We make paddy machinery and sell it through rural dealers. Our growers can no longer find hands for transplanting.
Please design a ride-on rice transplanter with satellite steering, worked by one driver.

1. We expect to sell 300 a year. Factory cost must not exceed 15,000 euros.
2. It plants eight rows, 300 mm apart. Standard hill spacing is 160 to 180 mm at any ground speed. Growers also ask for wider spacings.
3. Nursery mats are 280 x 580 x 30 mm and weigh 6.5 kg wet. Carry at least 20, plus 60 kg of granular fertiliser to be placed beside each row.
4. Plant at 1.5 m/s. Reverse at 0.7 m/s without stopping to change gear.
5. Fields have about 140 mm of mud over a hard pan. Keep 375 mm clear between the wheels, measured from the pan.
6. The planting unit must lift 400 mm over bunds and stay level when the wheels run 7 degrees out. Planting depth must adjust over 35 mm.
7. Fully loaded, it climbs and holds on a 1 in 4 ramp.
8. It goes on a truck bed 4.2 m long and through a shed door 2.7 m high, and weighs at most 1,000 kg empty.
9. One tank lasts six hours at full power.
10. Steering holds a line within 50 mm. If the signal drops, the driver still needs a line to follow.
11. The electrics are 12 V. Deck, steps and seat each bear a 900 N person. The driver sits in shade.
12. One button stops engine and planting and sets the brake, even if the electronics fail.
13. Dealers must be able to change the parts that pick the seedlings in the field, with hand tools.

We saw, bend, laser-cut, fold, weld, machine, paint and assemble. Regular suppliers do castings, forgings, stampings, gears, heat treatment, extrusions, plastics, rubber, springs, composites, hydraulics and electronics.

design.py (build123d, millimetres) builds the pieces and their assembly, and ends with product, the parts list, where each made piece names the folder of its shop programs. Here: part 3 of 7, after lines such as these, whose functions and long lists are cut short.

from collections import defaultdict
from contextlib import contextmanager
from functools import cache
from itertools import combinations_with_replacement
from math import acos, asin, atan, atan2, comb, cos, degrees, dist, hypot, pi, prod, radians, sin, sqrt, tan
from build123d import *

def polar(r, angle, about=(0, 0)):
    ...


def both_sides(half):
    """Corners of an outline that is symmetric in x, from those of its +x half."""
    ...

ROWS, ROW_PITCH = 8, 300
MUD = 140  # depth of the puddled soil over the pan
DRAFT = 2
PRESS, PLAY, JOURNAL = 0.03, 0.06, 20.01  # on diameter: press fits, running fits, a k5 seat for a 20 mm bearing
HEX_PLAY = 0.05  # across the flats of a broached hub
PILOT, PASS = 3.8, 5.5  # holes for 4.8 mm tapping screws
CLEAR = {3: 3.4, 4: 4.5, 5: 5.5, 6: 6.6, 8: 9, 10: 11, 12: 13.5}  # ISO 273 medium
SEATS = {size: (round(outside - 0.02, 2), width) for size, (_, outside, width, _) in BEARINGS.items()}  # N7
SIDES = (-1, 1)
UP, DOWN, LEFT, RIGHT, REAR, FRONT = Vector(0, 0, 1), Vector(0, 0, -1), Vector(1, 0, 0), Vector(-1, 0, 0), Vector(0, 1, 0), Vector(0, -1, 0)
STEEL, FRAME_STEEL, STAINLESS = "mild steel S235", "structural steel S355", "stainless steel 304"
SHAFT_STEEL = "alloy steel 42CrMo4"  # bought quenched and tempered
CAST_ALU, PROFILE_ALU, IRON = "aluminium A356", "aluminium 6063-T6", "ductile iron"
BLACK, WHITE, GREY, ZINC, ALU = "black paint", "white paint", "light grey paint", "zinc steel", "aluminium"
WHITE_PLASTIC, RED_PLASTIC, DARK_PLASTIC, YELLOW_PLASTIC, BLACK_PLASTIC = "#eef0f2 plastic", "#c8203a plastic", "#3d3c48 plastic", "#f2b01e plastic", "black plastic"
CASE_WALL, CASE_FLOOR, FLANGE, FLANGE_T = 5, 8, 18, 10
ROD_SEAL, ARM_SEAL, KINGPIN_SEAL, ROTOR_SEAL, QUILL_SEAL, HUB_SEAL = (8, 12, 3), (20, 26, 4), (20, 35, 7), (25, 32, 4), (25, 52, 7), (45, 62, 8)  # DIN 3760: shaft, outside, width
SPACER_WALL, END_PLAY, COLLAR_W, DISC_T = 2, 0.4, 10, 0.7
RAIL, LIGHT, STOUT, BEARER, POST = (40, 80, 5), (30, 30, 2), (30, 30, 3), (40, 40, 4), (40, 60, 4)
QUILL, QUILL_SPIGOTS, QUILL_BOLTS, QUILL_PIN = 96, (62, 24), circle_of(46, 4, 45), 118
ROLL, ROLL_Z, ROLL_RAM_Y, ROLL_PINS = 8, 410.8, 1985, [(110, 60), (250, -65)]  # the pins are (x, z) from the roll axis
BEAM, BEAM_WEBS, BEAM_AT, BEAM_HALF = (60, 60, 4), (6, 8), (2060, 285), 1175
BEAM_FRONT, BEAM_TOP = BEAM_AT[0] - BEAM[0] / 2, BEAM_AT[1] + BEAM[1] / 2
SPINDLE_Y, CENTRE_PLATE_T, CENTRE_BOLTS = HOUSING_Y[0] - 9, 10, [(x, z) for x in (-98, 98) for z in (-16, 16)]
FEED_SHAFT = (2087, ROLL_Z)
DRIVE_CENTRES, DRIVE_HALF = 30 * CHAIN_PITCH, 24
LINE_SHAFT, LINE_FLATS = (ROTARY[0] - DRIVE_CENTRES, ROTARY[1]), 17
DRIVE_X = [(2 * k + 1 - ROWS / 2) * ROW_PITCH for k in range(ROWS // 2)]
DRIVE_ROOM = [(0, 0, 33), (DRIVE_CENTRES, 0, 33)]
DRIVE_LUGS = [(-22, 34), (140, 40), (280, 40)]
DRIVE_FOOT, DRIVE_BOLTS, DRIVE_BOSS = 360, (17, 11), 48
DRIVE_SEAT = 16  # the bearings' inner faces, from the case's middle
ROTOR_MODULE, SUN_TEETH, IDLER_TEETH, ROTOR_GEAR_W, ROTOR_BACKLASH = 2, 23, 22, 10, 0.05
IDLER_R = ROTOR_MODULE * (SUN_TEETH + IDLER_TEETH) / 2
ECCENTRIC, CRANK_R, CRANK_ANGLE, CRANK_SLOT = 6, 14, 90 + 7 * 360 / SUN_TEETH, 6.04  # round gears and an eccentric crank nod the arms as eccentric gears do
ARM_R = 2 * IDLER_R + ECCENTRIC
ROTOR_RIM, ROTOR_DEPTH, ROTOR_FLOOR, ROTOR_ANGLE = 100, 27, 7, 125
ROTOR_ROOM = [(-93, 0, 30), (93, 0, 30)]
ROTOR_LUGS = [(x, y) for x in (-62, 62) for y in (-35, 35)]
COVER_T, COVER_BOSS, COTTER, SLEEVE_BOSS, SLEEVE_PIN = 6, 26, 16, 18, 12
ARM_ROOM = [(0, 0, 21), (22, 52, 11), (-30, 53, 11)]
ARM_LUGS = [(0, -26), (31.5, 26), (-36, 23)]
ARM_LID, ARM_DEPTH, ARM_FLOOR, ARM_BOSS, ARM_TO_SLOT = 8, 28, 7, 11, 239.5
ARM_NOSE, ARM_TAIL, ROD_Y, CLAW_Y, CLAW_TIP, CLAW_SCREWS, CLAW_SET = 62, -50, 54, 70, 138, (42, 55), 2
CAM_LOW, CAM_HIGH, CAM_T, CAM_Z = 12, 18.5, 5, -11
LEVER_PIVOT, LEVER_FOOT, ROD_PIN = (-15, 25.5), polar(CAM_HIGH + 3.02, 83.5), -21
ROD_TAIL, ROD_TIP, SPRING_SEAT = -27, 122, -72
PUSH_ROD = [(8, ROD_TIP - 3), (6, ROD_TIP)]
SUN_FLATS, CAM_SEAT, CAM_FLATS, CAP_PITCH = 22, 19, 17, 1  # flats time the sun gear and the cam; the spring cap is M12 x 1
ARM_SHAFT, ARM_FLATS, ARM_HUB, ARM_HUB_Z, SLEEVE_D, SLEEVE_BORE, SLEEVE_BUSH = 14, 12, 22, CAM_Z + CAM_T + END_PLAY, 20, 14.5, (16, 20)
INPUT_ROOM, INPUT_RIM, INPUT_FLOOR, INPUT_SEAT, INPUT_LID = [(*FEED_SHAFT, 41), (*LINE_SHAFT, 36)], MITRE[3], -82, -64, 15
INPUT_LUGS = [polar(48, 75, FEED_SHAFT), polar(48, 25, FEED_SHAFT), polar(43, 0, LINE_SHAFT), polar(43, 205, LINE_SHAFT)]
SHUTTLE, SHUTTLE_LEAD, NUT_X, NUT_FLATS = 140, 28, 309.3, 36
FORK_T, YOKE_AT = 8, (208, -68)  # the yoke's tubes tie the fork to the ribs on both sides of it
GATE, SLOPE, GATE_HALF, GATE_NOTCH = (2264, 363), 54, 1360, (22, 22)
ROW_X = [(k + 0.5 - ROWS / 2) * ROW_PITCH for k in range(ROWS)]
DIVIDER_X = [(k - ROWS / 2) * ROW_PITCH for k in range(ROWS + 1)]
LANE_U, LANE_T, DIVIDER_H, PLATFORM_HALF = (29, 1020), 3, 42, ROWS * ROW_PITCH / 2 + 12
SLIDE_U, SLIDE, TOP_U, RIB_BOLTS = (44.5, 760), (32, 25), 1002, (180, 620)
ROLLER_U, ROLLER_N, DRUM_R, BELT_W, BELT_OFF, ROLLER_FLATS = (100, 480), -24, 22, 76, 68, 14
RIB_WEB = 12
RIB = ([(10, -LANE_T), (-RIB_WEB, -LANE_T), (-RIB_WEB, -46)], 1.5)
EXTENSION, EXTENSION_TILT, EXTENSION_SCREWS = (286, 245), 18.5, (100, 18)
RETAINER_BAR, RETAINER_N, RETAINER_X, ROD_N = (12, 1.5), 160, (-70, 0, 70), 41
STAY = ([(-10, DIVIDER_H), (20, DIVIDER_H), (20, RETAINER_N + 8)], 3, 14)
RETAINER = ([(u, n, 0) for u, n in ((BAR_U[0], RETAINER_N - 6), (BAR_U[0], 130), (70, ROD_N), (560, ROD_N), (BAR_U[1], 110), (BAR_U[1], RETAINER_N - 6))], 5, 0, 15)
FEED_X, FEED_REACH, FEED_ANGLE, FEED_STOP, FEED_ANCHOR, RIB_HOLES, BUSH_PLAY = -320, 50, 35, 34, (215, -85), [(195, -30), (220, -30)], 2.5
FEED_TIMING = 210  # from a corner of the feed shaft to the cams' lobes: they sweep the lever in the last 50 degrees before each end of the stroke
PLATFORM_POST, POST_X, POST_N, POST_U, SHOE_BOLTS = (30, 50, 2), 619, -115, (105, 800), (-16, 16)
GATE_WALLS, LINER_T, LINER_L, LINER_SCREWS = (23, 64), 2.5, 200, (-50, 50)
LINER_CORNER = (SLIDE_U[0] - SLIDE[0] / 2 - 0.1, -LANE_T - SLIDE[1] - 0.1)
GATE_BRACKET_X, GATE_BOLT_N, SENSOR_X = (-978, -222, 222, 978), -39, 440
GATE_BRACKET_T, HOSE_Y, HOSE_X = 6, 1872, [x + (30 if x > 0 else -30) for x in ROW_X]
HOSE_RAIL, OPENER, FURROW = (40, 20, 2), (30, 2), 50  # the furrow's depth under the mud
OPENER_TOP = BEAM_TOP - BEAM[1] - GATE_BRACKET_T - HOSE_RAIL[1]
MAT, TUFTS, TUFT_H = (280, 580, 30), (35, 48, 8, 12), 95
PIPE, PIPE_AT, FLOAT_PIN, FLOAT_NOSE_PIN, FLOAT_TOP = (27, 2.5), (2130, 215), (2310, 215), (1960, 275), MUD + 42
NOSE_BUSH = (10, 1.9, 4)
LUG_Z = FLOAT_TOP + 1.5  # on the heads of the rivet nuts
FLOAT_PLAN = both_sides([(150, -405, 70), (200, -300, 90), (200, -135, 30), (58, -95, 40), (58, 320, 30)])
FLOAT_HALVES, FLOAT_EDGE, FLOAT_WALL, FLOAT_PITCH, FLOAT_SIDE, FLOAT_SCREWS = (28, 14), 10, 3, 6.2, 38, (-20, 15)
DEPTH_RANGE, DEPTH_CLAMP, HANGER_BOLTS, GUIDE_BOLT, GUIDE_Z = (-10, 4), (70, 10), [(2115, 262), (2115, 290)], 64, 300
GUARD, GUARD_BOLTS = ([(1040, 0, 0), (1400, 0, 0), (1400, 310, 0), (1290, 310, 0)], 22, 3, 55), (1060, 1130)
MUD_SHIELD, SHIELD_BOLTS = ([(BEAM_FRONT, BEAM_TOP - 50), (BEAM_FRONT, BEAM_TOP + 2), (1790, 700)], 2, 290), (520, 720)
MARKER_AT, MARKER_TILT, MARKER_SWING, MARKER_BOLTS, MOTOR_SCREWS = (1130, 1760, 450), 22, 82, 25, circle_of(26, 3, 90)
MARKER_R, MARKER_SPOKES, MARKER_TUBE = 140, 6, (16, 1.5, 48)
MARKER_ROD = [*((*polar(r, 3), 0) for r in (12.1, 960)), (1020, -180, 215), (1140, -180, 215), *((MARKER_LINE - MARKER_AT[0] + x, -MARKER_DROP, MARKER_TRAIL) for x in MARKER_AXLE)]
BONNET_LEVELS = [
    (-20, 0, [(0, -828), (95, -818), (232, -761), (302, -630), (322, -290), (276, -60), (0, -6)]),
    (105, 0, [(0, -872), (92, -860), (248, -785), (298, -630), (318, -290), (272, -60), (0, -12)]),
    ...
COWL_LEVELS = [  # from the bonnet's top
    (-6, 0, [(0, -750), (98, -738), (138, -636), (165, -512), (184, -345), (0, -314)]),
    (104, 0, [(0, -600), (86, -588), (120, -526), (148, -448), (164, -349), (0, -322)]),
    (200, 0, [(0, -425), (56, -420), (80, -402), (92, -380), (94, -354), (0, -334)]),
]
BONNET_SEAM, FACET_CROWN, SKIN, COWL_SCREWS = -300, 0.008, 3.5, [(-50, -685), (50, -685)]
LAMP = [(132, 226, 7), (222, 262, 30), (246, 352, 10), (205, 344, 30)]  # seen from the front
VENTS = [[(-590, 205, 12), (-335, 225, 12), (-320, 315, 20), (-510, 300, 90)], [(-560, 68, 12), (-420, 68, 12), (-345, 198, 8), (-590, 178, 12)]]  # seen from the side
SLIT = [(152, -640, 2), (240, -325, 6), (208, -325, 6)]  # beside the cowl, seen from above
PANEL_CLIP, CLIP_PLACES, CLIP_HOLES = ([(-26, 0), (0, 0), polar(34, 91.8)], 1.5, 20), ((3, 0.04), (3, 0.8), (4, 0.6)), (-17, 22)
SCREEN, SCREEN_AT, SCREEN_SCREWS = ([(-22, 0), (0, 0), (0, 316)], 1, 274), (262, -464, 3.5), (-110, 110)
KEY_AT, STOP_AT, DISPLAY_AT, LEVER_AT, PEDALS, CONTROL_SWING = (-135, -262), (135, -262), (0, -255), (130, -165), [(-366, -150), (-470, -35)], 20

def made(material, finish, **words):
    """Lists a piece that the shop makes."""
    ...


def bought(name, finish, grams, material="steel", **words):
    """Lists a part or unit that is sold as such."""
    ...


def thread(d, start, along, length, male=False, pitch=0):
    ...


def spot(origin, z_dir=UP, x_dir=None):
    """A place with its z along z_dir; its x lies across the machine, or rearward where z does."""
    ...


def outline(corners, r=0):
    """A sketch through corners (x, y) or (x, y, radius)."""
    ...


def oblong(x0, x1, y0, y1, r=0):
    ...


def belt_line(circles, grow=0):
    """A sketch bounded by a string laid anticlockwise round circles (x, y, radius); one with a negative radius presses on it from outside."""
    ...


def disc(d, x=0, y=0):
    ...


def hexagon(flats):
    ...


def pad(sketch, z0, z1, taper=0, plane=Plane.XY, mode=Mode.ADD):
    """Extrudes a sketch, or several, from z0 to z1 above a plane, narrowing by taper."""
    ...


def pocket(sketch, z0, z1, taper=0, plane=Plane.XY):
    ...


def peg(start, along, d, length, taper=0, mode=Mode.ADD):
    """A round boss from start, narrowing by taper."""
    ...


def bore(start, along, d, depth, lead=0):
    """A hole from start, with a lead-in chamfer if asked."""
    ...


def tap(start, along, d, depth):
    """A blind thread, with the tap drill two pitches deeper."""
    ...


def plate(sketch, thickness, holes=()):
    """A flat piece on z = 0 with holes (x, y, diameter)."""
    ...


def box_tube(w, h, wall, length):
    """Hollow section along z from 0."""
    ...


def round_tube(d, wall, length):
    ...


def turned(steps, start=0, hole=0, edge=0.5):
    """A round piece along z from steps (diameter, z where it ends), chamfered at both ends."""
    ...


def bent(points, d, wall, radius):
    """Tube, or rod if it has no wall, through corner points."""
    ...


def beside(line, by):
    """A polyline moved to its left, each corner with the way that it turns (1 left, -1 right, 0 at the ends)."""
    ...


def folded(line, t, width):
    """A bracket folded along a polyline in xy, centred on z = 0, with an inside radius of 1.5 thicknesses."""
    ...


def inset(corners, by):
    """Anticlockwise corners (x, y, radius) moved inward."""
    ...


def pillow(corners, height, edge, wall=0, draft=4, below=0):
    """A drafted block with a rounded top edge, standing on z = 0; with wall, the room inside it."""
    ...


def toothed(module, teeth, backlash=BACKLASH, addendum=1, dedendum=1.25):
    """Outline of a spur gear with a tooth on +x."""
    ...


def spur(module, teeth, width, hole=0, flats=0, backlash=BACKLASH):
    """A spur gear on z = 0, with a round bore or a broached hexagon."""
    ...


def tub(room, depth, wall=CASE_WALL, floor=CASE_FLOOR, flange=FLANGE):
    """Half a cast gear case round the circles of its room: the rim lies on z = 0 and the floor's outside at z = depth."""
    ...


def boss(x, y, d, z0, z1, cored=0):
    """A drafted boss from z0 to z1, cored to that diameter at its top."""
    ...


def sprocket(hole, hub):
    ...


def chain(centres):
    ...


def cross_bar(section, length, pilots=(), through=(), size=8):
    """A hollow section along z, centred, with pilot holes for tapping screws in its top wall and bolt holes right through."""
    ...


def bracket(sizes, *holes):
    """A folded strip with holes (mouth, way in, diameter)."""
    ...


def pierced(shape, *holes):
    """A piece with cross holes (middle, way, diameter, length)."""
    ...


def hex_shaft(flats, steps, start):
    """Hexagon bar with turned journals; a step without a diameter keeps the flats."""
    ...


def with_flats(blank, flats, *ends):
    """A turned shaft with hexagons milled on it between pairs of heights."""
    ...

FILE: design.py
# ---------------------------------------------------------------- Planting drive, rotary cases and arms


@cache
def drive_case_casting():
    with BuildPart() as case:
        add(tub(DRIVE_ROOM, DRIVE_HALF, 4, 5, 0))
        for x, y in DRIVE_LUGS:
            for s in SIDES:
                boss(x, s * y, 14, 0, DRIVE_HALF + 1)
        pad(oblong(DRIVE_CENTRES + 10, DRIVE_FOOT + 2, -27, 27, 3), 0, DRIVE_HALF - 2, DRAFT)
        pocket(belt_line(DRIVE_ROOM), 0, DRIVE_HALF - 5, DRAFT)
        boss(0, 0, 46, DRIVE_HALF - 1, DRIVE_BOSS, 20)
        boss(DRIVE_CENTRES, 0, 54, DRIVE_HALF - 1, 32)
        for x, d in ((0, 46), (DRIVE_CENTRES, 54)):
            boss(x, 0, d, DRIVE_HALF - 4, DRIVE_SEAT)
            peg((x, 0, DRIVE_SEAT), UP, d - 16, 8, 4, Mode.SUBTRACT)
    return case.part


def bored_drive_case():
    with BuildPart() as case:
        add(drive_case_casting())
        split(bisect_by=Plane.YZ.offset(DRIVE_FOOT), keep=Keep.BOTTOM)
        for x, size, through in ((0, 6003, SUN_FLATS - 0.2), (DRIVE_CENTRES, 204, 32)):
            bore((x, 0, DRIVE_SEAT), UP, *SEATS[size], 0.5)
            bore((x, 0, DRIVE_SEAT), UP, through, DRIVE_BOSS)
        for x, y in DRIVE_LUGS:
            bore((x, y, 0), UP, CLEAR[6], 30)
            tap((x, -y, 0), UP, 6, 13)
        for s in SIDES:
            tap((DRIVE_FOOT, s * DRIVE_BOLTS[0], DRIVE_BOLTS[1]), RIGHT, 8, 18)
    return case.part


def sun_socket():
    return Rot(0, 0, 90) * hexagon(SUN_FLATS + PRESS)


@made(CAST_ALU, ALU)
def make_drive_case():
    with BuildPart() as case:
        add(bored_drive_case())
        pocket(sun_socket(), DRIVE_SEAT, DRIVE_BOSS)
    return case.part


@bought("sprocket 06B-1, 17 teeth, 17 mm hexagon bore", "steel", 130)
def make_line_sprocket():
    return sprocket(hexagon(LINE_FLATS + 0.1), 2 * DRIVE_SEAT - 0.4)


@bought("sprocket 06B-1, 17 teeth, 17 mm bore, cross-drilled hub", "steel", 130)
def make_rotary_sprocket():
    with BuildPart() as wheel:
        add(sprocket(disc(17), 2 * DRIVE_SEAT - 0.4))
        bore((-13, 0, 10), LEFT, 6, 26)
    return wheel.part


@bought("roller chain 06B-1, 77 links", "blackened steel", 300)
def make_drive_chain():
    return chain(DRIVE_CENTRES)


@made("hardened shaft steel", "steel")
def make_rotary_shaft():
    half = ROTOR_RIM + COVER_BOSS
    with BuildPart() as shaft:
        add(turned([(17, half)], -half))
        for z in (10, ROTOR_RIM + COTTER, -ROTOR_RIM - COTTER):
            bore((0, -9, z), REAR, 6, 18)
    return shaft.part


@cache
def rotary_case_casting():
    with BuildPart() as case:
        add(tub(ROTOR_ROOM, -ROTOR_DEPTH, 4, ROTOR_FLOOR, 0))
        for x, y in ROTOR_LUGS:
            boss(x, y, 11.5, 0, -18)
        pocket(belt_line(ROTOR_ROOM), 0, ROTOR_FLOOR - ROTOR_DEPTH, DRAFT)
        boss(0, 0, 47, 1 - ROTOR_DEPTH, -ROTOR_DEPTH - 5)
        peg((0, 0, ROTOR_FLOOR - ROTOR_DEPTH), DOWN, 28, 8, 4, Mode.SUBTRACT)
    return case.part


@made(CAST_ALU, ALU)
def make_rotary_case():
    floor = ROTOR_FLOOR - ROTOR_DEPTH
    with BuildPart() as case:
        add(rotary_case_casting())
        bore((0, 0, floor), DOWN, *SEATS[6805], 0.5)
        bore((0, 0, floor), DOWN, 32, 15)
        for k in (-2, -1, 1, 2):
            bore((k * IDLER_R, 0, floor), DOWN, 10, ROTOR_FLOOR)
        for x, y in ROTOR_LUGS:
            tap((x, y, 0), DOWN, 5, 12)
    return case.part


@cache
def rotary_cover_casting():
    with BuildPart() as cover:
        pad(belt_line(ROTOR_ROOM, 4), 0, COVER_T, DRAFT)
        for x, y in ROTOR_LUGS:
            boss(x, y, 11.5, 0, COVER_T)
        pad(oblong(-ARM_R, ARM_R, -3, 3), COVER_T - 1, COVER_T + 8, 2 * DRAFT)
        for x, d, top, core in ((0, 32, COVER_BOSS, 14), *((s * ARM_R, 31, SLEEVE_BOSS, 17) for s in SIDES)):
            boss(x, 0, d, COVER_T - 1, top)
            peg((x, 0, 0), UP, core, top - 4, DRAFT, Mode.SUBTRACT)
    return cover.part


@made(CAST_ALU, ALU)
def make_rotary_cover():
    with BuildPart() as cover:
        add(rotary_cover_casting())
        bore((0, 0, 0), UP, 17.02, COVER_BOSS, 0.5)
        for s in SIDES:
            bore((s * ARM_R, 0, 0), UP, SLEEVE_D - 2 * PRESS, SLEEVE_BOSS, 0.5)
            bore((s * ARM_R, 0, SLEEVE_PIN), LEFT * s, 4, 17)
        for x, y in ROTOR_LUGS:
            bore((x, y, 0), UP, CLEAR[5], COVER_T)
        bore((0, -17, COTTER), REAR, 6, 34)
    return cover.part


def sun_blank():
    return turned([(25, 0), (ROTOR_MODULE * (SUN_TEETH + 2), ROTOR_GEAR_W)], -50, 17.4, 0.3)


def sun_hexagon():
    return -50, DRIVE_BOSS - ROTOR_RIM + ROTOR_DEPTH - ROTOR_FLOOR


@made(SHAFT_STEEL, "steel")
def make_sun_gear():
    """Its hexagon slides into the drive case on retaining compound, with the one corner that lies under a tooth upward."""
    with BuildPart() as sun:
        add(with_flats(sun_blank(), SUN_FLATS, sun_hexagon()))
        pad(toothed(ROTOR_MODULE, SUN_TEETH, ROTOR_BACKLASH), -60, 20, mode=Mode.INTERSECT)
    return sun.part


def rotor_gear(teeth, hole):
    return spur(ROTOR_MODULE, teeth, ROTOR_GEAR_W, hole, backlash=ROTOR_BACKLASH)


@made("sintered steel", "steel")
def make_idler_gear():
    return rotor_gear(IDLER_TEETH, 10 + PLAY)


@made("sintered steel", "steel")
def make_planet_gear():
    with BuildPart() as gear:
        add(rotor_gear(SUN_TEETH, 10 + PLAY))
        bore((-CRANK_R, 0, 0), UP, 6, ROTOR_GEAR_W)
    return gear.part


def arm_shaft_blank():
    with BuildPart() as shaft:
        end = ROW_PITCH / 2 - ROTOR_RIM + ARM_LID + 2.8
        add(turned([(48, -0.2), (ARM_SHAFT - PLAY, end)], -9.2))
        tap((0, 0, end), DOWN, 6, 13)
    return shaft.part


def crank_slot():
    return belt_line([(CRANK_R - ECCENTRIC - 1, 0, CRANK_SLOT / 2), (30, 0, CRANK_SLOT / 2)])


@made(SHAFT_STEEL, "steel")
def make_arm_shaft():
    row = ROW_PITCH / 2 - ROTOR_RIM
    with BuildPart() as shaft:
        add(with_flats(arm_shaft_blank(), ARM_FLATS, (row + ARM_HUB_Z, row + ARM_LID + 3)))
        pocket(crank_slot(), -10, -4)
    return shaft.part


def cam_sleeve_blank():
    shoulder = ROW_PITCH / 2 - ROTOR_RIM + CAM_Z
    return turned([(SLEEVE_D, shoulder), (CAM_SEAT, shoulder + CAM_T + END_PLAY / 2)], hole=SLEEVE_BORE)


def cam_flats(play=0):
    return oblong(-SLEEVE_D / 2 - 1, SLEEVE_D / 2 + 1, -(CAM_FLATS + play) / 2, (CAM_FLATS + play) / 2)


@made("hardened shaft steel", "steel")
def make_cam_sleeve():
    """The arm's needle bearing and seal run on its ground skin. A pin clocks it in the cover, and its flats clock the cam."""
    shoulder = ROW_PITCH / 2 - ROTOR_RIM + CAM_Z
    with BuildPart() as tube:
        add(cam_sleeve_blank())
        bore((0, 0, 0), UP, *SLEEVE_BUSH)
        bore((0, 0, SLEEVE_PIN), LEFT, 4, SLEEVE_D)
        pocket(disc(SLEEVE_D + 1) - cam_flats(), shoulder, shoulder + CAM_T + 1)
    return tube.part


@bought("wrapped bronze bush 14 x 16 x 20", "bronze", 8, "bronze")
def make_sleeve_bush():
    return turned([(SLEEVE_BUSH[0] + PRESS, SLEEVE_BUSH[1])], hole=ARM_SHAFT, edge=0.3)


@made("wear steel 450 HB", "steel")
def make_push_cam():
    with BuildSketch() as snail:
        with BuildLine():
            ThreePointArc(*(polar(CAM_HIGH, a) for a in (-70, 10, 90)))
            Line(polar(CAM_HIGH, 90), polar(CAM_LOW, 95))
            ThreePointArc(*(polar(CAM_LOW, a) for a in (95, 130, 170)))
            ThreePointArc(polar(CAM_LOW, 170), polar((CAM_LOW + CAM_HIGH) / 2, 230), polar(CAM_HIGH, -70))
        make_face()
    return plate(snail.sketch - (disc(CAM_SEAT + 0.2) & cam_flats(0.2)), CAM_T)


@cache
def arm_casting(hand):
    """The rim lies on z = 0, and the body toward -hand."""
    with BuildPart() as arm:
        add(tub(ARM_ROOM, -hand * ARM_DEPTH, 3.5, ARM_FLOOR, 0))
        pad(oblong(24, ARM_NOSE + 1.5, ROD_Y - 10, CLAW_Y + 1.5, 3), 0, -hand * 17, DRAFT)
        pad(oblong(ARM_TAIL - 1.5, -32, ROD_Y - 10, ROD_Y + 10, 3), 0, -hand * 17, DRAFT)
        for x, y in ARM_LUGS:
            boss(x, y, 9.5, 0, -hand * 15)
        pocket(belt_line(ARM_ROOM), 0, -hand * (ARM_DEPTH - ARM_FLOOR), DRAFT)
        boss(0, 0, ARM_SEAL[1] + 9, -hand * (ARM_DEPTH - 1), -hand * (ARM_DEPTH + ARM_BOSS))
        boss(*LEVER_PIVOT, 10, -hand * (ARM_DEPTH - 2), hand * (CAM_Z - ARM_LID - 0.2))
    return arm.part


def arm_body(hand):
    row, down = -hand * ARM_LID, DOWN * hand
    with BuildPart() as arm:
        add(arm_casting(hand))
        pad(oblong(ARM_TAIL, ARM_NOSE, -40, CLAW_Y), -50, 50, mode=Mode.INTERSECT)
        bore((0, 0, -hand * (ARM_DEPTH - ARM_FLOOR)), down, ARM_SEAL[1], ARM_FLOOR + ARM_BOSS, 0.5)
        bore((*LEVER_PIVOT, 0), down, 5, ARM_DEPTH)
        bore((ARM_NOSE, ROD_Y, row), RIGHT, 8.05, 35)
        bore((ARM_NOSE, ROD_Y, row), RIGHT, *ROD_SEAL[1:])
        bore((ARM_TAIL, ROD_Y, row), LEFT, 12, 16)
        for x in CLAW_SCREWS:
            tap((x, CLAW_Y, row), FRONT, 5, 7.3)
        for x, y in ARM_LUGS:
            tap((x, y, 0), down, 4, 9)
    return arm.part


@made(CAST_ALU, ALU, threads=[thread(12, (ARM_TAIL, ROD_Y, ARM_LID), LEFT, 9, pitch=CAP_PITCH)])
def make_left_arm():
    return arm_body(-1)


@made(CAST_ALU, ALU, threads=[thread(12, (ARM_TAIL, ROD_Y, -ARM_LID), LEFT, 9, pitch=CAP_PITCH)])
def make_right_arm():
    return arm_body(1)


@made(STAINLESS, "stainless steel")
def make_arm_lid():
    with BuildSketch() as lid:
        add(belt_line(ARM_ROOM, 3.5))
        with Locations(ARM_LUGS):
            Circle(5.5)
        add(hexagon(ARM_HUB + 0.2), mode=Mode.SUBTRACT)
    return plate(lid.sketch, 3, [(x, y, CLEAR[4]) for x, y in ARM_LUGS])


@made(STAINLESS, "stainless steel")
def make_arm_hub():
    """Welded into the lid. Its flats bear 180 MPa when one claw trips the torque limiter, and its end keeps the cam on."""
    return plate(hexagon(ARM_HUB) - hexagon(ARM_FLATS + PRESS), ARM_LID + 3 - ARM_HUB_Z)


@made("wear steel 450 HB", "steel")
def make_push_lever():
    knee, finger = (1, LEVER_PIVOT[1] + 2, 3), degrees(atan2(ROD_Y - LEVER_PIVOT[1], ROD_PIN - LEVER_PIVOT[0]) - asin(5.02 / dist(LEVER_PIVOT, (ROD_PIN, ROD_Y))))
    with BuildSketch() as lever:
        add(belt_line([(*LEVER_PIVOT, 5.5), knee]))
        add(belt_line([knee, (*LEVER_FOOT, 3)]))
        add(belt_line([(*LEVER_PIVOT, 3), (*polar(31.5, finger, LEVER_PIVOT), 3)]))
    return plate(lever.sketch, CAM_T, [(*LEVER_PIVOT, 5.1)])


@made(STAINLESS, "stainless steel")
def make_push_rod():
    with BuildPart() as rod:
        add(turned(PUSH_ROD, ROD_TAIL, edge=0.3))
        bore((-4, 0, ROD_PIN), LEFT, 4, 8)
    return rod.part


@made(STAINLESS, "stainless steel")
def make_pusher():
    top = CLAW_Y - ROD_Y - 0.5
    return plate(outline(both_sides([(7, -7, 4), (7, top), (3.5, top), (3.5, 8, 1)])), 3, [(0, 0, 6.2)])


@made("stainless steel 420", "stainless steel")
def make_claw():
    """Its slots set the depth of the pick, and take up wear."""
    with BuildPart() as claw:
        add(plate(outline([(y, x, *r) for x, y, *r in both_sides([(7, 34, 2), (7, CLAW_TIP), (4.5, CLAW_TIP), (3, 85, 2)])]), 2))
        pocket([belt_line([(x + s * CLAW_SET, 0, CLEAR[5] / 2) for s in SIDES]) for x in CLAW_SCREWS], 0, 2)
        pocket(outline([(CLAW_TIP, 0.3), (CLAW_TIP, 4), (CLAW_TIP - 3.7 / tan(radians(15)), 4)]), -8, 8, plane=Plane.XZ)
    return claw.part


@made("aluminium 6061-T6", ALU, threads=[thread(12, (0, 0, -8), UP, 6, True, CAP_PITCH)])
def make_spring_cap():
    with BuildPart() as cap:
        add(turned([(12, -2), (10.6, 0), (17, ARM_TAIL - SPRING_SEAT + 6)], -8))
        bore((0, 0, -8), UP, 9, ARM_TAIL - SPRING_SEAT + 8)
    return cap.part


@made("spring steel", "steel")
def make_push_spring():
    return round_tube(8, 1, ROD_TAIL - SPRING_SEAT)


# ---------------------------------------------------------------- Planter frame, input case and shuttle


def slope(x=0, u=0, n=0):
    """A place on the platform, with its x up the slope and its y out of the lanes."""
    return side_on(x, GATE, 180 - SLOPE, -1) * Pos(u, n)


def on_slope(u, n):
    return tuple(slope(0, u, n).position)[1:]


def feed_centre():
    return tuple(Plane(slope()).to_local_coords(Vector(0, *FEED_SHAFT)))[:2]


def beam_section():
    """Webs on both sides of each bolt take its clamping force."""
    half, wall, (inner, outer) = BEAM[0] / 2, BEAM[2], BEAM_WEBS
    spans = (wall - half, -outer), (-inner, inner), (outer, half - wall)
    return oblong(-half, half, -half, half, 3) - [oblong(*a, *b, 1) for a in spans for b in spans]

def drilled_beam(section):
    """Along z, with its y upward."""
    level = [(x + a * DRIVE_BOLTS[1], b * DRIVE_BOLTS[0], CLEAR[8]) for x in DRIVE_X for a in SIDES for b in SIDES]
    level += [(x, z, CLEAR[10]) for x, z in CENTRE_BOLTS] + [(x + GUIDE_BOLT, 0, CLEAR[8]) for x in DRIVE_X] + [(s * x, 0, CLEAR[8]) for s in SIDES for x in GUARD_BOLTS + SHIELD_BOLTS]
    upright = [*GATE_BRACKET_X, *(s * x + k * by for s in SIDES for k in SIDES for x, by in ((POST_X + 18, 40), (MARKER_AT[0], MARKER_BOLTS)))]
    return pierced(Pos(0, 0, -BEAM_HALF) * plate(section, 2 * BEAM_HALF), *(((0, BEAM[1] / 2, SENSOR_X + s * 30), REAR, PILOT, 3 * BEAM[2]) for s in SIDES),
                   *(((0, z, x), LEFT, d, BEAM[0]) for x, z, d in level), *(((0, 0, x), REAR, CLEAR[8], BEAM[1]) for x in upright))


@made(PROFILE_ALU, ALU)
def make_planter_beam():
    return drilled_beam(beam_section())


@cache
def input_casting():
    floor = INPUT_FLOOR - INPUT_RIM
    with BuildPart() as case:
        add(tub(INPUT_ROOM, floor, flange=0))
        pad(oblong(BEAM_FRONT - 5, FEED_SHAFT[0] - 15, ROLL_Z - 46, ROLL_Z + 46, 6), 0, -INPUT_RIM - 45, DRAFT)
        with Locations(INPUT_LUGS):
            boss(0, 0, 15, 0, -22)
        pocket(belt_line(INPUT_ROOM), 0, floor + CASE_FLOOR, DRAFT)
        with Locations(FEED_SHAFT, LINE_SHAFT):
            boss(0, 0, 54, floor + 6, INPUT_SEAT - INPUT_RIM, 34)
    return case.part


@made(CAST_ALU, ALU)
def make_input_case():
    with BuildPart() as case:
        add(input_casting())
        split(bisect_by=Plane.YZ.offset(BEAM_FRONT))
        with Locations(FEED_SHAFT, LINE_SHAFT):
            bore((0, 0, INPUT_SEAT - INPUT_RIM), DOWN, *SEATS[204])
            bore((0, 0, INPUT_SEAT - INPUT_RIM), DOWN, 32, 30)
        with Locations(INPUT_LUGS):
            tap((0, 0, 0), DOWN, 6, 12)
        bore((BEAM_FRONT, ROLL_Z, -INPUT_RIM), LEFT, 72, 42, 0.5)
        with Locations([(BEAM_FRONT, ROLL_Z + a, b - INPUT_RIM) for a, b in QUILL_BOLTS]):
            tap((0, 0, 0), LEFT, 8, 15)
    return case.part


@made("aluminium 6061-T6", ALU)
def make_input_lid():
    with BuildPart() as lid:
        add(plate(belt_line(INPUT_ROOM, CASE_WALL) + [disc(17, *p) for p in INPUT_LUGS], INPUT_LID, [(*FEED_SHAFT, 32), (*LINE_SHAFT, 32), *((*p, CLEAR[6]) for p in INPUT_LUGS)]))
        with Locations(FEED_SHAFT, LINE_SHAFT):
            bore((0, 0, 0), UP, *SEATS[204], 0.5)
    return lid.part


@made(SHAFT_STEEL, "steel")
def make_line_shaft():
    return plate(hexagon(LINE_FLATS), 2 * DRIVE_X[-1] + 88)


@made(SHAFT_STEEL, "steel")
def make_feed_shaft():
    inner = POST_X - PLATFORM_POST[0] / 2
    return hex_shaft(LINE_FLATS, [(16 - PLAY, 0.5 - inner), (0, 100)], -inner - PLATFORM_POST[0])


@bought("roller chain 06B-1, 48 links", "blackened steel", 190)
def make_input_chain():
    return chain(dist(FEED_SHAFT, LINE_SHAFT))


SHUTTLE_SET = "self-reversing lead screw 26 x 28, stroke 280, with follower nut"


@bought(SHUTTLE_SET, "steel", 2200)
def make_shuttle_screw():
    inner = POST_X - PLATFORM_POST[0] / 2
    with BuildPart() as spindle:
        add(turned([(30, NUT_X - SHUTTLE - 25), (26, NUT_X + SHUTTLE + 25), (30, inner - 0.5), (16 - PLAY, inner + PLATFORM_POST[0])], 70))
        pocket(hexagon(LINE_FLATS), 70, 101)
    return spindle.part


@bought(SHUTTLE_SET, "bronze", 550, "bronze")
def make_shuttle_nut():
    """The fork lies on the two flats of its groove, and keeps it from turning."""
    with BuildPart() as nut:
        add(turned([(52, -6), (44, 25)], -25, 26.1))
        pocket(disc(54) - (disc(42) & oblong(-NUT_FLATS / 2, NUT_FLATS / 2, -22, 22)), -20, FORK_T + END_PLAY - 20)
    return nut.part


@made(STEEL, BLACK)
def make_shuttle_fork():
    (u, n), half = feed_centre(), NUT_FLATS / 2 + 0.3
    shape = outline([(u - 32, n - 18), (u + 36, n - 18), (232, YOKE_AT[1] - 17), (232, -12), (158, -12), (158, -50), (u - 32, n + 30)], 4)
    return plate(shape - oblong(u - half, u + half, n - 30, n + 22, 6), FORK_T, [(*p, CLEAR[6]) for p in RIB_HOLES])


@made(STEEL, BLACK)
def make_yoke_lug():
    u, n = YOKE_AT
    return plate(outline([(u - 18, n - 17), (u + 18, n - 17), (u + 24, -12), (u - 24, -12)], 3), FORK_T, [(*p, CLEAR[6]) for p in RIB_HOLES])


@made(STEEL, BLACK)
def make_yoke_tube():
    return box_tube(*LIGHT, ROW_PITCH - FORK_T)


@made(STEEL, BLACK)
def make_platform_post():
    u, n = feed_centre()
    return pierced(Pos(0, 0, POST_U[0]) * box_tube(*PLATFORM_POST, POST_U[1] - POST_U[0]), ((0, n - POST_N, u), LEFT, 20, 30), *(((0, 0, SLIDE_U[1] + k), LEFT, CLEAR[6], 30) for k in SHOE_BOLTS))


@bought("sintered bronze bush 16 x 20 x 30", "bronze", 28, "bronze")
def make_post_bush():
    return turned([(20 + PRESS, 15)], -15, 16.03)


@made(STEEL, BLACK)
def make_post_cheek():
    back = BEAM_FRONT + BEAM[0] + 4
    shape = outline([(BEAM_FRONT + 2, BEAM_TOP + 6, 0), (back, BEAM_TOP + 6, 0), (back, 248), (back + 42, 248), on_slope(110, POST_N + 22), on_slope(330, POST_N + 22), on_slope(330, POST_N - 22)], 8)
    return plate(shape, 6, [(*FEED_SHAFT, 24), *((*p, CLEAR[8]) for p in HANGER_BOLTS)])


@made(STEEL, BLACK)
def make_post_foot():
    return plate(oblong(-55, 55, -30, 30, 6), 6, [(s * 40, 0, CLEAR[8]) for s in SIDES])


@made("acetal (POM)", WHITE_PLASTIC)
def make_slide_shoe():
    """Its head runs in the upper slide rail; the wide holes let it be set to the rail."""
    top = -LANE_T - 8.4
    return plate(outline(both_sides([(28, POST_N - 14, 6), (28, POST_N + 20, 6), (14, top - 17), (6.6, top - 17), (6.6, top - 13.2), (12.6, top - 13.2), (12.6, top)])), 15, [(k, POST_N, CLEAR[8]) for k in SHOE_BOLTS])


@made(FRAME_STEEL, ZINC)
def make_shoe_plate():
    return plate(oblong(-28, 28, -22, 22, 5), 3, [(k, 0, CLEAR[6]) for k in SHOE_BOLTS])


def gate_section():
    (front, back), (low, floor) = GATE_WALLS, (c - LINER_T for c in LINER_CORNER)
    return outline([(-3, 32), (0, 32), (0, 0), (low, 0), (low, floor), (back - 3, floor), (back - 3, -8), (back, -8), (back, -50), (front, -50), (front, -3), (-3, -3)]) - oblong(low, back - 3, -47, floor - 3)


def liner_section():
    (u, n), end = LINER_CORNER, GATE_WALLS[1] - 3.5
    return outline([(u, 0), (u, n), (end, n), (end, n - LINER_T), (u - LINER_T, n - LINER_T), (u - LINER_T, 0)])


@made("acetal (POM)", WHITE_PLASTIC)
def make_slide_liner():
    """The lower slide rail runs on four of these, over their screws' heads; grit drops out between them."""
    return pierced(Pos(0, 0, -LINER_L / 2) * plate(liner_section(), LINER_L), *(((SLIDE_U[0], LINER_CORNER[1], z), REAR, PASS, 3 * LINER_T) for z in LINER_SCREWS))


def gate_notch(x):
    return oblong(x - GATE_NOTCH[0] / 2, x + GATE_NOTCH[0] / 2, -4, GATE_NOTCH[1])


@made(PROFILE_ALU, ALU)
def make_gate_rail():
    with BuildPart() as rail:
        pad(gate_section(), -GATE_HALF, GATE_HALF)
        pocket([gate_notch(x) for x in ROW_X], -4, 33, plane=Plane.ZX)
        with Locations([(GATE_WALLS[0], GATE_BOLT_N, x) for x in GATE_BRACKET_X]):
            bore((0, 0, 0), LEFT, CLEAR[6], GATE_WALLS[1] - GATE_WALLS[0])
        with Locations([(SLIDE_U[0], LINER_CORNER[1] - LINER_T, x + z) for x in DRIVE_X for z in LINER_SCREWS]):
            bore((0, 0, 0), FRONT, PILOT, 3)
    return rail.part


def gate_bracket_sizes():
    y, z = on_slope(GATE_WALLS[1], -28)
    return [(BEAM_FRONT + 8, BEAM_TOP), (y - (z - BEAM_TOP) * tan(radians(SLOPE)), BEAM_TOP), (y, z)], GATE_BRACKET_T, 80


@made(FRAME_STEEL, BLACK)
def make_gate_bracket():
    return bracket(gate_bracket_sizes(), ((BEAM_AT[0], BEAM_TOP, 0), REAR, CLEAR[8]), ((*on_slope(GATE_WALLS[1], GATE_BOLT_N), 0), (*polar(1, 180 - SLOPE), 0), CLEAR[6]))


@made(FRAME_STEEL, BLACK)
def make_hose_arm():
    return plate(oblong(-25, 25, HOSE_Y - 20, BEAM_AT[0] + 14, 6), GATE_BRACKET_T, [(0, BEAM_AT[0], CLEAR[8])])


@made(STEEL, BLACK)
def make_hose_rail():
    """Carries a furrow opener beside each row, ahead of the floats."""
    return pierced(cross_bar(HOSE_RAIL, 2 * HOSE_X[-1] + 60), *(((0, 0, x), REAR, 25, HOSE_RAIL[1]) for x in HOSE_X))


@made(STEEL, BLACK)
def make_furrow_opener():
    """The fertiliser hose ends in it. Its mouth slants to the rear, and the float behind it shuts the furrow"""
    length = OPENER_TOP - MUD + FURROW
    with BuildPart() as boot:
        add(round_tube(*OPENER, length))
        split(bisect_by=Plane(spot((0, 0, length - OPENER[0] / 2), (-1, 0, -1), REAR)))
    return boot.part


# ---------------------------------------------------------------- Seedling platform


def slide_section():
    half, under = SLIDE[0] / 2, -LANE_T - SLIDE[1]
    return outline(both_sides([(half - 3, -LANE_T - 8), (half - 3, under + 3), (7, under + 3), (7, under), (half, under), (half, -LANE_T)]))


@made(PROFILE_ALU, ALU)
def make_slide_rail():
    return pierced(Pos(0, 0, -PLATFORM_HALF) * plate(slide_section(), 2 * PLATFORM_HALF), *(((0, -LANE_T - 4, x), REAR, 5, 8) for x in DIVIDER_X))


def extension_seat():
    return Pos(LANE_U[1] + 2, -LANE_T) * Rot(0, 0, -EXTENSION_TILT)


def top_section():
    knee = (LANE_U[1] + 2, -LANE_T)
    line = [polar(32, -EXTENSION_TILT, knee), knee, (TOP_U - 14, -LANE_T)]
    return outline([*line, *(p[:2] for p in beside(line, 7)[::-1])])


@made(PROFILE_ALU, ALU)
def make_top_rail():
    seat = extension_seat()
    return pierced(Pos(0, 0, -PLATFORM_HALF) * plate(top_section(), 2 * PLATFORM_HALF), *(((TOP_U, -LANE_T - 4, x), REAR, 5, 8) for x in DIVIDER_X),
                   *((where(seat, EXTENSION_SCREWS[1], -4, x + s * EXTENSION_SCREWS[0]), heading(seat, 0, 1, 0), 5, 8) for x in ROW_X for s in SIDES))


@made("PP", WHITE_PLASTIC)
def make_lane():
    half = ROW_PITCH / 2
    with BuildPart() as lane:
        pad(oblong(0.3 - half, half - 0.3, *LANE_U), 0, LANE_T)
        pad([oblong(s * x - 1.2, s * x + 1.2, start, LANE_U[1] - 10) for s in SIDES for x, start in ((15, 40), (50, 510), (85, 510), (120, 40))], LANE_T, LANE_T + 3, 5)
        pocket([Pos(s * BELT_OFF, 0) * oblong(-BELT_W / 2 - 0.5, BELT_W / 2 + 0.5, ROLLER_U[0] - 18, ROLLER_U[1] + 18, 1) for s in SIDES], 0, 9)
        pocket([disc(5.6, s * half, u) for s in SIDES for u in (*SLIDE_U, *RIB_BOLTS, TOP_U)], 0, 9)
    return lane.part


def divider_section():
    return outline(both_sides([(9.5, 0), (6.5, DIVIDER_H, 2)])) - outline(both_sides([(7.4, 2), (4.6, DIVIDER_H - 2)]))


@made("PVC", RED_PLASTIC)
def make_divider():
    return pierced(Pos(0, 0, LANE_U[0]) * plate(divider_section(), LANE_U[1] - LANE_U[0]), *(((0, DIVIDER_H / 2, u), REAR, CLEAR[5], DIVIDER_H) for u in (*SLIDE_U, *RIB_BOLTS, TOP_U)))


def feed_stop():
    """The hole in which the feed lever's pin swings: its middle, from the roller, and its diameter."""
    return FEED_STOP * cos(radians(FEED_ANGLE / 2)), 2 * FEED_STOP * sin(radians(FEED_ANGLE / 2)) + 6.04


@made("steel DC01", "#c8203a paint")
def make_platform_rib():
    start, end = ROLLER_U[0] - 24, SLIDE_U[1] - 18
    holes = [*((ROLLER_N, u, 22.3) for u in ROLLER_U), (ROLLER_N, ROLLER_U[0] + feed_stop()[0], feed_stop()[1]), *((n, u, CLEAR[6]) for u, n in RIB_HOLES)]
    return pierced(Pos(0, 0, (start + end) / 2) * folded(*RIB, end - start), *(((-RIB_WEB, n, u), LEFT, d, 4) for n, u, d in holes), *(((0, -LANE_T, u), REAR, CLEAR[5], 4) for u in RIB_BOLTS))


@made("aluminium 6061-T6", ALU)
def make_roller_shaft():
    return plate(hexagon(ROLLER_FLATS), 2 * PLATFORM_HALF + 12)


def roller_bush_blank(hole=0):
    return turned([(28, 0), (22, 7)], -3.5, hole, 0)


@made("acetal (POM)", WHITE_PLASTIC)
def make_roller_bush():
    with BuildPart() as bush:
        add(roller_bush_blank())
        pocket(hexagon(ROLLER_FLATS + HEX_PLAY), -4, 7)
    return bush.part


@made("acetal (POM)", WHITE_PLASTIC)
def make_roller_journal():
    """Turns in a rib, between the drums of two lanes."""
    return plate(disc(22) - hexagon(ROLLER_FLATS + HEX_PLAY), ROW_PITCH - 2 * BELT_OFF - BELT_W - END_PLAY)


@bought("plastic belt drum 44 x 76, 14 mm hexagon bore", BLACK_PLASTIC, 55, "PP")
def make_feed_drum():
    return plate(disc(2 * DRUM_R) - hexagon(ROLLER_FLATS), BELT_W)


@bought("endless cleated rubber belt 76 x 870, stretched 3 % when fitted", "black rubber", 230, "rubber EPDM")
def make_feed_belt():
    drums = [(u, ROLLER_N, DRUM_R) for u in ROLLER_U]
    return plate(belt_line(drums, 2.5) + [oblong(u, u + 4, 0, 2.9) for u in range(ROLLER_U[0] + 8, ROLLER_U[1], 40)] - belt_line(drums), BELT_W)


@bought("one-way roller clutch 28 x 12, 14 mm hexagon bore, knurled cup", "steel", 40)
def make_feed_clutch():
    return plate(disc(28 + PRESS) - hexagon(ROLLER_FLATS), 12)


@made("wear steel 450 HB", "steel")
def make_feed_lever():
    (u, n), peg_at = feed_centre(), polar(FEED_STOP, -FEED_ANGLE / 2)
    toe = polar(FEED_REACH, degrees(atan2(n - ROLLER_N, u - ROLLER_U[0])) - 3)
    return plate(belt_line([(0, 0, 18), (*toe, 6)]) + belt_line([(0, 0, 12), (*peg_at, 7)]), 6, [(0, 0, 28), (*peg_at, 6)])


@made("wear steel 450 HB", "steel")
def make_feed_cam():
    return plate(belt_line([(0, 0, 17), (*polar(FEED_REACH, FEED_TIMING), 6)]) - hexagon(LINE_FLATS + 2 * HEX_PLAY), 10)


@made(STEEL, ZINC)
def make_spring_plate():
    holes = [FEED_ANCHOR, *RIB_HOLES[::-1]]
    return plate(belt_line([(*p, 9) for p in holes]), 3, [(*p, CLEAR[6]) for p in holes])


def feed_spring_ends():
    start, end = Vector(*polar(FEED_STOP, -FEED_ANGLE / 2, (ROLLER_U[0], ROLLER_N))), Vector(*FEED_ANCHOR)
    return start + (end - start).normalized() * 3, end - (end - start).normalized() * 3


@made("spring steel", "steel")
def make_feed_spring():
    start, end = feed_spring_ends()
    return round_tube(8, 1, (end - start).length)


@made("PP", RED_PLASTIC)
def make_lane_extension():
    w, length = EXTENSION
    edge = [(-w / 2, 2, 4), (w / 2, 2, 4), (w / 2, length, 30), (-w / 2, length, 30)]
    with BuildPart() as panel:
        pad(outline(edge), 0, 6.5, DRAFT)
        pocket(outline(inset(edge, 3)), 6.5, 3, DRAFT)
        pocket([oblong(x - 22, x + 22, 45, length - 45, 8) for x in (-88, 0, 88)] + [disc(CLEAR[5], s * EXTENSION_SCREWS[0], EXTENSION_SCREWS[1]) for s in SIDES], 0, 3)
    return panel.part


@made(STAINLESS, "stainless steel")
def make_retainer_bar():
    return round_tube(*RETAINER_BAR, 2 * PLATFORM_HALF)


@made(STAINLESS, "stainless steel")
def make_retainer_stay():
    return bracket(STAY, ((0, DIVIDER_H, 0), REAR, CLEAR[5]))


@made(STAINLESS, "stainless steel")
def make_retainer_wire():
    return bent(*RETAINER)


@bought("rice seedling mat 580 x 280 x 30", "#5d9a1c plastic", 6000, "turf", prop=True)
def make_seedling_mat():
    w, length, soil = MAT
    with BuildPart() as mat:
        pad(oblong(-w / 2, w / 2, 0, length), 0, soil)
        pad([Pos(0, length / 2) * place * oblong(-14, 14, -20, 20) for place in GridLocations(*TUFTS)], soil, soil + TUFT_H, 6)
    return mat.part


# ---------------------------------------------------------------- Floats, guards and markers


@cache
def float_body(wall=0):
    """It parts on z = 0; the sole turns up toward the nose."""
    nose, (sole, back) = FLOAT_PLAN[0][1], FLOAT_HALVES
    with BuildPart() as body:
        add(pillow(FLOAT_PLAN, sole, FLOAT_EDGE, wall).mirror(Plane.XY))
        split(bisect_by=Plane(spot((0, nose, -5), (0, 1, 6))).offset(wall))
        add(pillow(FLOAT_PLAN, back, FLOAT_EDGE, wall))
    return body.part


@made("HDPE", WHITE_PLASTIC)
def make_float():
    with BuildPart() as shell:
        add(float_body())
        add(float_body(FLOAT_WALL), mode=Mode.SUBTRACT)
        with Locations([(x, y - FLOAT_PIN[0], FLOAT_HALVES[1]) for x in FLOAT_SCREWS for y, _ in (FLOAT_PIN, FLOAT_NOSE_PIN)]):
            bore((0, 0, 0), DOWN, 9, FLOAT_WALL)
    return shell.part


@bought("closed-end blind rivet nut M6, flat head, sheet 0.5-3, stainless", "stainless steel", 6, threads=[thread(6, (0, 0, -7.5), DOWN, 10)])
def make_rivet_nut():
    return pierced(turned([(9, 0), (13, LUG_Z - FLOAT_TOP)], -20, edge=0.3), ((0, 0, 0), UP, 6, 36), ((0, 0, 0), UP, 7.2, 15))


def float_lug_sizes(pin_z):
    return [(-32, LUG_Z), (FLOAT_SIDE, LUG_Z), (FLOAT_SIDE, pin_z + 13)], 3, 30


def float_lug(pin_z, d):
    return bracket(float_lug_sizes(pin_z), ((FLOAT_SIDE, pin_z, 0), RIGHT, d), *(((x, LUG_Z, 0), REAR, CLEAR[6]) for x in FLOAT_SCREWS))


@made(STEEL, ZINC)
def make_float_lug():
    return float_lug(FLOAT_PIN[1], 10.3)


@made(STEEL, ZINC)
def make_nose_lug():
    return float_lug(FLOAT_NOSE_PIN[1], CLEAR[6])


@bought("stainless spacer sleeve 10 x 6.2 x 4", "stainless steel", 1.5, "stainless steel")
def make_nose_bush():
    return round_tube(*NOSE_BUSH)


@made(STEEL, ZINC)
def make_nose_washer():
    """Wider than the guide's window, so that the float's nose stays in it."""
    return plate(disc(56), 3, [(0, 0, CLEAR[6])])


def float_guide_sizes():
    return [(GUIDE_BOLT + 15, BEAM_FRONT), (FLOAT_SIDE + 0.5, BEAM_FRONT), (FLOAT_SIDE + 0.5, FLOAT_NOSE_PIN[0] - 22)], 3, 84


@made(STEEL, BLACK)
def make_float_guide():
    """The nose pin hangs in its window."""
    y, z = FLOAT_NOSE_PIN
    ends = [z - GUIDE_Z + (FLOAT_PIN[0] - y) * sin(radians(a)) + (z - FLOAT_PIN[1]) * (cos(radians(a)) - 1) + r for a, r in ((0, -5), (FLOAT_PITCH + 1, 5))]
    with BuildPart() as guide:
        add(bracket(float_guide_sizes(), ((GUIDE_BOLT, BEAM_FRONT, BEAM_AT[1] - GUIDE_Z), FRONT, CLEAR[8])))
        pocket(oblong(y - 10, y + 24, *ends, 2), 0, GUIDE_BOLT, plane=Plane.YZ)
    return guide.part


@made(STEEL, BLACK)
def make_float_pipe():
    return round_tube(*PIPE, 2 * DRIVE_X[-1] + 110)


@made(STEEL, BLACK)
def make_float_arm():
    return plate(belt_line([(*PIPE_AT, 13), (*FLOAT_PIN, 12)]) - disc(PIPE[0] + 0.2, *PIPE_AT) - oblong(PIPE_AT[0] - 20, PIPE_AT[0] + 8, 0, 300), 6, [(*FLOAT_PIN, 10.3)])


@made(STEEL, BLACK)
def make_depth_lever():
    return plate(belt_line([(*PIPE_AT, 22), (*polar(300, DEPTH_CLAMP[1], PIPE_AT), 9)]), 6, [(*PIPE_AT, PIPE[0] + 0.3), (*polar(*DEPTH_CLAMP, PIPE_AT), 8.3)])


@made(STEEL, BLACK)
def make_pipe_hanger():
    r, angle = DEPTH_CLAMP
    with BuildSketch() as sector:
        add(outline([(2100, 190), (2222, 195), (2218, 252), (2140, 256), (2130, 304), (2100, 304)], 8))
        SlotArc(Edge.make_three_point_arc(*(polar(r, angle + a, PIPE_AT) for a in (DEPTH_RANGE[0], 0, DEPTH_RANGE[1]))), 8.2, mode=Mode.SUBTRACT)
    return plate(sector.sketch, 6, [(*PIPE_AT, PIPE[0] + 0.4), *((*p, CLEAR[8]) for p in HANGER_BOLTS)])


@made(FRAME_STEEL, BLACK)
def make_side_guard():
    return pierced(bent(*GUARD), *(((x, 0, 0), REAR, CLEAR[8], GUARD[1]) for x in GUARD_BOLTS))


@made("steel DC01", BLACK)
def make_mud_shield():
    return bracket(MUD_SHIELD, *(((BEAM_FRONT, BEAM_AT[1], x - sum(SHIELD_BOLTS) / 2), RIGHT, CLEAR[8]) for x in SHIELD_BOLTS))


def marker_bracket_sizes():
    y, z = polar(14, MARKER_TILT, MARKER_AT[1:])
    return [polar(45, 90 + MARKER_TILT, (y, z)), (y + (z - BEAM_TOP) * tan(radians(MARKER_TILT)), BEAM_TOP), (BEAM_FRONT + BEAM[0] - 5, BEAM_TOP)], 6, 80


@made(STEEL, BLACK)
def make_marker_bracket():
    centre, along = polar(14, MARKER_TILT, MARKER_AT[1:]), (*polar(1, MARKER_TILT), 0)
    return bracket(marker_bracket_sizes(), ((*centre, 0), along, 18), *(((*polar(b, 90 + MARKER_TILT, centre), a), along, CLEAR[6]) for a, b in MOTOR_SCREWS),
                   *(((BEAM_AT[0], BEAM_TOP, s * MARKER_BOLTS), REAR, CLEAR[8]) for s in SIDES))


MARKER_MOTOR = "self-locking worm gear motor 12 V 40 W, 20 N m at 10 rpm, with end switches and CAN driver"


@bought(MARKER_MOTOR, BLACK, 1300, "aluminium", threads=[thread(6, (x, y, 20), UP, 16) for x, y in MOTOR_SCREWS])
def make_marker_motor():
    with BuildPart() as motor:
        add(turned([(78, 62)], 20, edge=3))
        peg((20, -34, 48), RIGHT, 52, 150)
        bore((0, 0, 20), UP, 14.1, 31)
        with Locations(MOTOR_SCREWS):
            bore((0, 0, 20), UP, 6, 16)
    return motor.part


@bought(MARKER_MOTOR, "steel", 70, threads=[thread(6, (0, 0, -9), UP, 14)])
def make_marker_shaft():
    return pierced(with_flats(turned([(14, 50)], -9), 12, (-9, 9)), ((0, 0, -9), UP, 6, 28))


@made(STEEL, BLACK)
def make_marker_hub():
    return plate(disc(24) - hexagon(12 + HEX_PLAY), 18)


def marker_points(s):
    """In a frame whose z is the pivot's axis and whose x points to the driver's right."""
    return [(-s * x, y, z) for x, y, z in MARKER_ROD]


@made(FRAME_STEEL, BLACK)
def make_left_marker_rod():
    return bent(marker_points(1), *MARKER_TUBE)


@made(FRAME_STEEL, BLACK)
def make_right_marker_rod():
    return bent(marker_points(-1), *MARKER_TUBE)


@made("PP", YELLOW_PLASTIC)
def make_marker_wheel():
    spokes = [Rot(0, 0, 360 * k / MARKER_SPOKES) for k in range(MARKER_SPOKES)]
    with BuildPart() as wheel:
        pad(disc(1.45 * MARKER_R) - disc(1.45 * MARKER_R - 26) + disc(44) + [turn * oblong(0, MARKER_R, -6, 6) for turn in spokes], 0, 3)
        pad([turn * oblong(MARKER_R - 48, MARKER_R - 1, -2, 2) for turn in spokes], 3, 42, 1)
        pad([turn * oblong(9, MARKER_R - 40, -1.4, 1.4) for turn in spokes], 3, 12, 1)
        peg((0, 0, 3), UP, 24, 21, DRAFT)
        peg((0, 0, 24), DOWN, MARKER_TUBE[0] + 1.1, 24, 1, Mode.SUBTRACT)
    return wheel.part


@bought("toothed push-on retaining collar 16", ZINC, 9)
def make_marker_collar():
    return turned([(26, 4)], hole=MARKER_TUBE[0])


# ---------------------------------------------------------------- Bonnet


def through(points):
    """The poles of the Bezier curve that passes through points at even steps."""
    top, poles = len(points) - 1, [Vector()] * len(points)
    for k, point in enumerate(points):
        shares = [1]
        for j in set(range(top + 1)) - {k}:
            shares = [(v * (top - j) - u * j) / (k - j) for u, v in zip([*shares, 0], [0, *shares])]
        poles = [pole + point * (share / comb(top, i)) for i, (pole, share) in enumerate(zip(poles, shares))]
    return poles


def facets(levels, t):
    """The outline of a sculpted shell between its levels (t from 0 to 1): crowned curves between corners, on a plane that rises to the rear."""
    top = len(levels) - 1
    shares = [prod((t * top - j) / (k - j) for j in range(top + 1) if j != k) for k in range(top + 1)]
    mix = lambda values: sum(share * value for share, value in zip(shares, values))
    z, rise = mix(row[0] for row in levels), tan(radians(mix(row[1] for row in levels)))
    ring = [Vector(x, y, z + y * rise) for x, y in both_sides([tuple(map(mix, zip(*corner))) for corner in zip(*(row[2] for row in levels))])]
    normal, curves, k = Vector(0, -rise, 1).normalized(), [], -1
    while k < len(ring) - 1:
        a, b = ring[k], ring[k + 1]
        curves.append(Edge.make_bezier(*through([a, (a + b) / 2 + (b - a).cross(normal) * FACET_CROWN, b] if b.X else [a, b, ring[k + 2]])))
        k += 1 if b.X else 2
    return curves, normal


def level_poles(levels, t, wall, roof=0):
    """That outline one wall further in, square to each facet, and lower by roof."""
    (curves, up), (above, _) = facets(levels, t), facets(levels, t + 0.001)
    out = lambda k, f: (curves[k] % f).cross(above[k] @ f - curves[k] @ f).normalized()
    sunk = lambda p, a, b, second: p - (b.cross(up) * wall + up.cross(a) * second + a.cross(b) * roof) / a.dot(b.cross(up))
    corners = [sunk(curve @ 0, out(k, 0), out(k - 1, 1), wall) for k, curve in enumerate(curves)]
    return [through([corners[k], sunk(curve @ 0.5, out(k, 0.5), curve % 0.5, 0), corners[(k + 1) % len(curves)]]) for k, curve in enumerate(curves)]


def sculpted(levels, wall, skirt=None, count=6):
    """A solid of one patch for each facet; a skirt is a further level below, under a crease."""
    rings = [level_poles(levels, k / count, wall, wall * (k == count)) for k in range(count + 1)]
    bands = [[level_poles([skirt, levels[0]], 0, wall), rings[0]], rings] if skirt else [rings]
    sides = [Face.make_bezier_surface([through(line) for line in zip(*facet)]) for band in bands for facet in zip(*band)]
    ends = [Face(Wire([Edge.make_bezier(*poles) for poles in ring])) for ring in (bands[0][0], rings[-1])]
    return Solid(Shell(sides + ends))


@cache
def bonnet_body(wall=0):
    return sculpted(BONNET_LEVELS[1:], wall, BONNET_LEVELS[0])


def dash(x=0, y=0, z=0):
    """A place on the bonnet's sloping top, from the deck."""
    return Pos(0, 0, BONNET_LEVELS[-1][0]) * Rot(BONNET_LEVELS[-1][1], 0, 0) * Pos(x, y, z)


def clip_places():
    """Where the panels' clips stand on the deck, each with its x outward and its y upward."""
    edges = [Edge.make_bezier(*poles) for poles in level_poles(BONNET_LEVELS[:2], BONNET_LEVELS[0][0] / (BONNET_LEVELS[0][0] - BONNET_LEVELS[1][0]), SKIN + 0.03)]
    flip = lambda v, s: Vector(s * v.X, v.Y)
    return [spot(flip(edges[k] @ f, s), flip(edges[k] % f, s) * -s, flip((edges[k] % f).cross(UP), s)) for k, f in CLIP_PLACES for s in SIDES]


def clip_screw(place):
    lean = degrees(atan2(*PANEL_CLIP[0][2][::-1]))
    return where(place, *polar(SKIN + 0.05, lean - 90, polar(CLIP_HOLES[1], lean)), 0), heading(place, *polar(1, lean - 90), 0)


def lamp_outline(s):
    return outline([(s * x, z, r) for x, z, r in LAMP])


def slit_outline(s):
    return outline([(s * x, y, r) for x, y, r in SLIT])


def panel(front, back):
    with BuildPart() as shell:
        add(bonnet_body())
        add(bonnet_body(SKIN), mode=Mode.SUBTRACT)
        pad(oblong(-400, 400, front, back), 0, 600, mode=Mode.INTERSECT)
    return shell.part


def top_holes(*holes):
    return [(dash(x, y).position, heading(dash(), 0, 0, 1), d, 12) for x, y, d in holes]


@made("PP", WHITE_PLASTIC)
def make_bonnet():
    with BuildPart() as bonnet:
        add(pierced(panel(-900, BONNET_SEAM), *((*clip_screw(p), PASS, 12) for p in clip_places()[:4]), *top_holes(*((x, y, PASS) for x, y in COWL_SCREWS))))
        pocket([lamp_outline(s) for s in SIDES], 450, 900, plane=Plane.XZ)
        pocket([outline(vent) for vent in VENTS], -350, 350, plane=Plane.YZ)
        pocket([slit_outline(s) for s in SIDES], 360, 500)
    return bonnet.part


def column_opening():
    return belt_line([(0, -134, 25), (0, -128, 25)])


@made("PP", WHITE_PLASTIC)
def make_dash_cover():
    holes = [(*KEY_AT, 22.3), (*STOP_AT, 22.3), (*DISPLAY_AT, 12), *((DISPLAY_AT[0] + s * 55, DISPLAY_AT[1], CLEAR[5]) for s in SIDES),
             *((s * LEVER_AT[0], LEVER_AT[1] + k * 18, CLEAR[5] if k else 12) for s in SIDES for k in (-1, 0, 1))]
    with BuildPart() as cover:
        add(pierced(panel(BONNET_SEAM + 1, 0), *((*clip_screw(p), PASS, 12) for p in clip_places()[4:]), *top_holes(*holes)))
        pocket(column_opening(), 450, 600)
    return cover.part


@cache
def cowl_body(wall=0):
    with BuildPart() as body:
        add(sculpted(COWL_LEVELS, wall))
        if wall:
            with BuildPart(mode=Mode.SUBTRACT), Locations(COWL_SCREWS):
                peg((0, 0, 60), DOWN, 10.5, 60, 0.8)
                peg((0, 0, 0), UP, PILOT, 60, 0.6, Mode.SUBTRACT)
    return body.part


@made("PP", DARK_PLASTIC)
def make_cowl():
    with BuildPart() as cowl:
        add(cowl_body())
        add(cowl_body(SKIN), mode=Mode.SUBTRACT)
        split(bisect_by=Plane.XY)
    return cowl.part


def headlamp(s):
    with BuildPart() as lamp:
        add(bonnet_body().moved(Pos(0, -4, 0)))
        pad(lamp_outline(s), 560, 900, plane=Plane.XZ, mode=Mode.INTERSECT)
        add(bonnet_body().moved(Pos(0, 35, 0)), mode=Mode.SUBTRACT)
    return lamp.part


@bought("left LED headlamp 12 V 20 W with push-in gasket", "chrome", 200, "PC")
def make_left_headlamp():
    return headlamp(1)


@bought("right LED headlamp 12 V 20 W with push-in gasket", "chrome", 200, "PC")
def make_right_headlamp():
    return headlamp(-1)


@made(STEEL, ZINC)
def make_panel_clip():
    point, out = clip_screw(Pos())
    return pierced(folded(*PANEL_CLIP), ((CLIP_HOLES[0], 0, 0), REAR, PILOT, 4), (point, out, PILOT, 12))


@made("steel DC01", BLACK)
def make_vent_screen():
    with BuildPart() as screen:
        add(pierced(folded(*SCREEN), *(((-13, 0, z), REAR, PILOT, 4) for z in SCREEN_SCREWS)))
        pocket([oblong(y, y + 4, z - 58, z + 58) for y in range(70, 310, 14) for z in (-64, 64)], -2, 1, plane=Plane.YZ)
    return screen.part
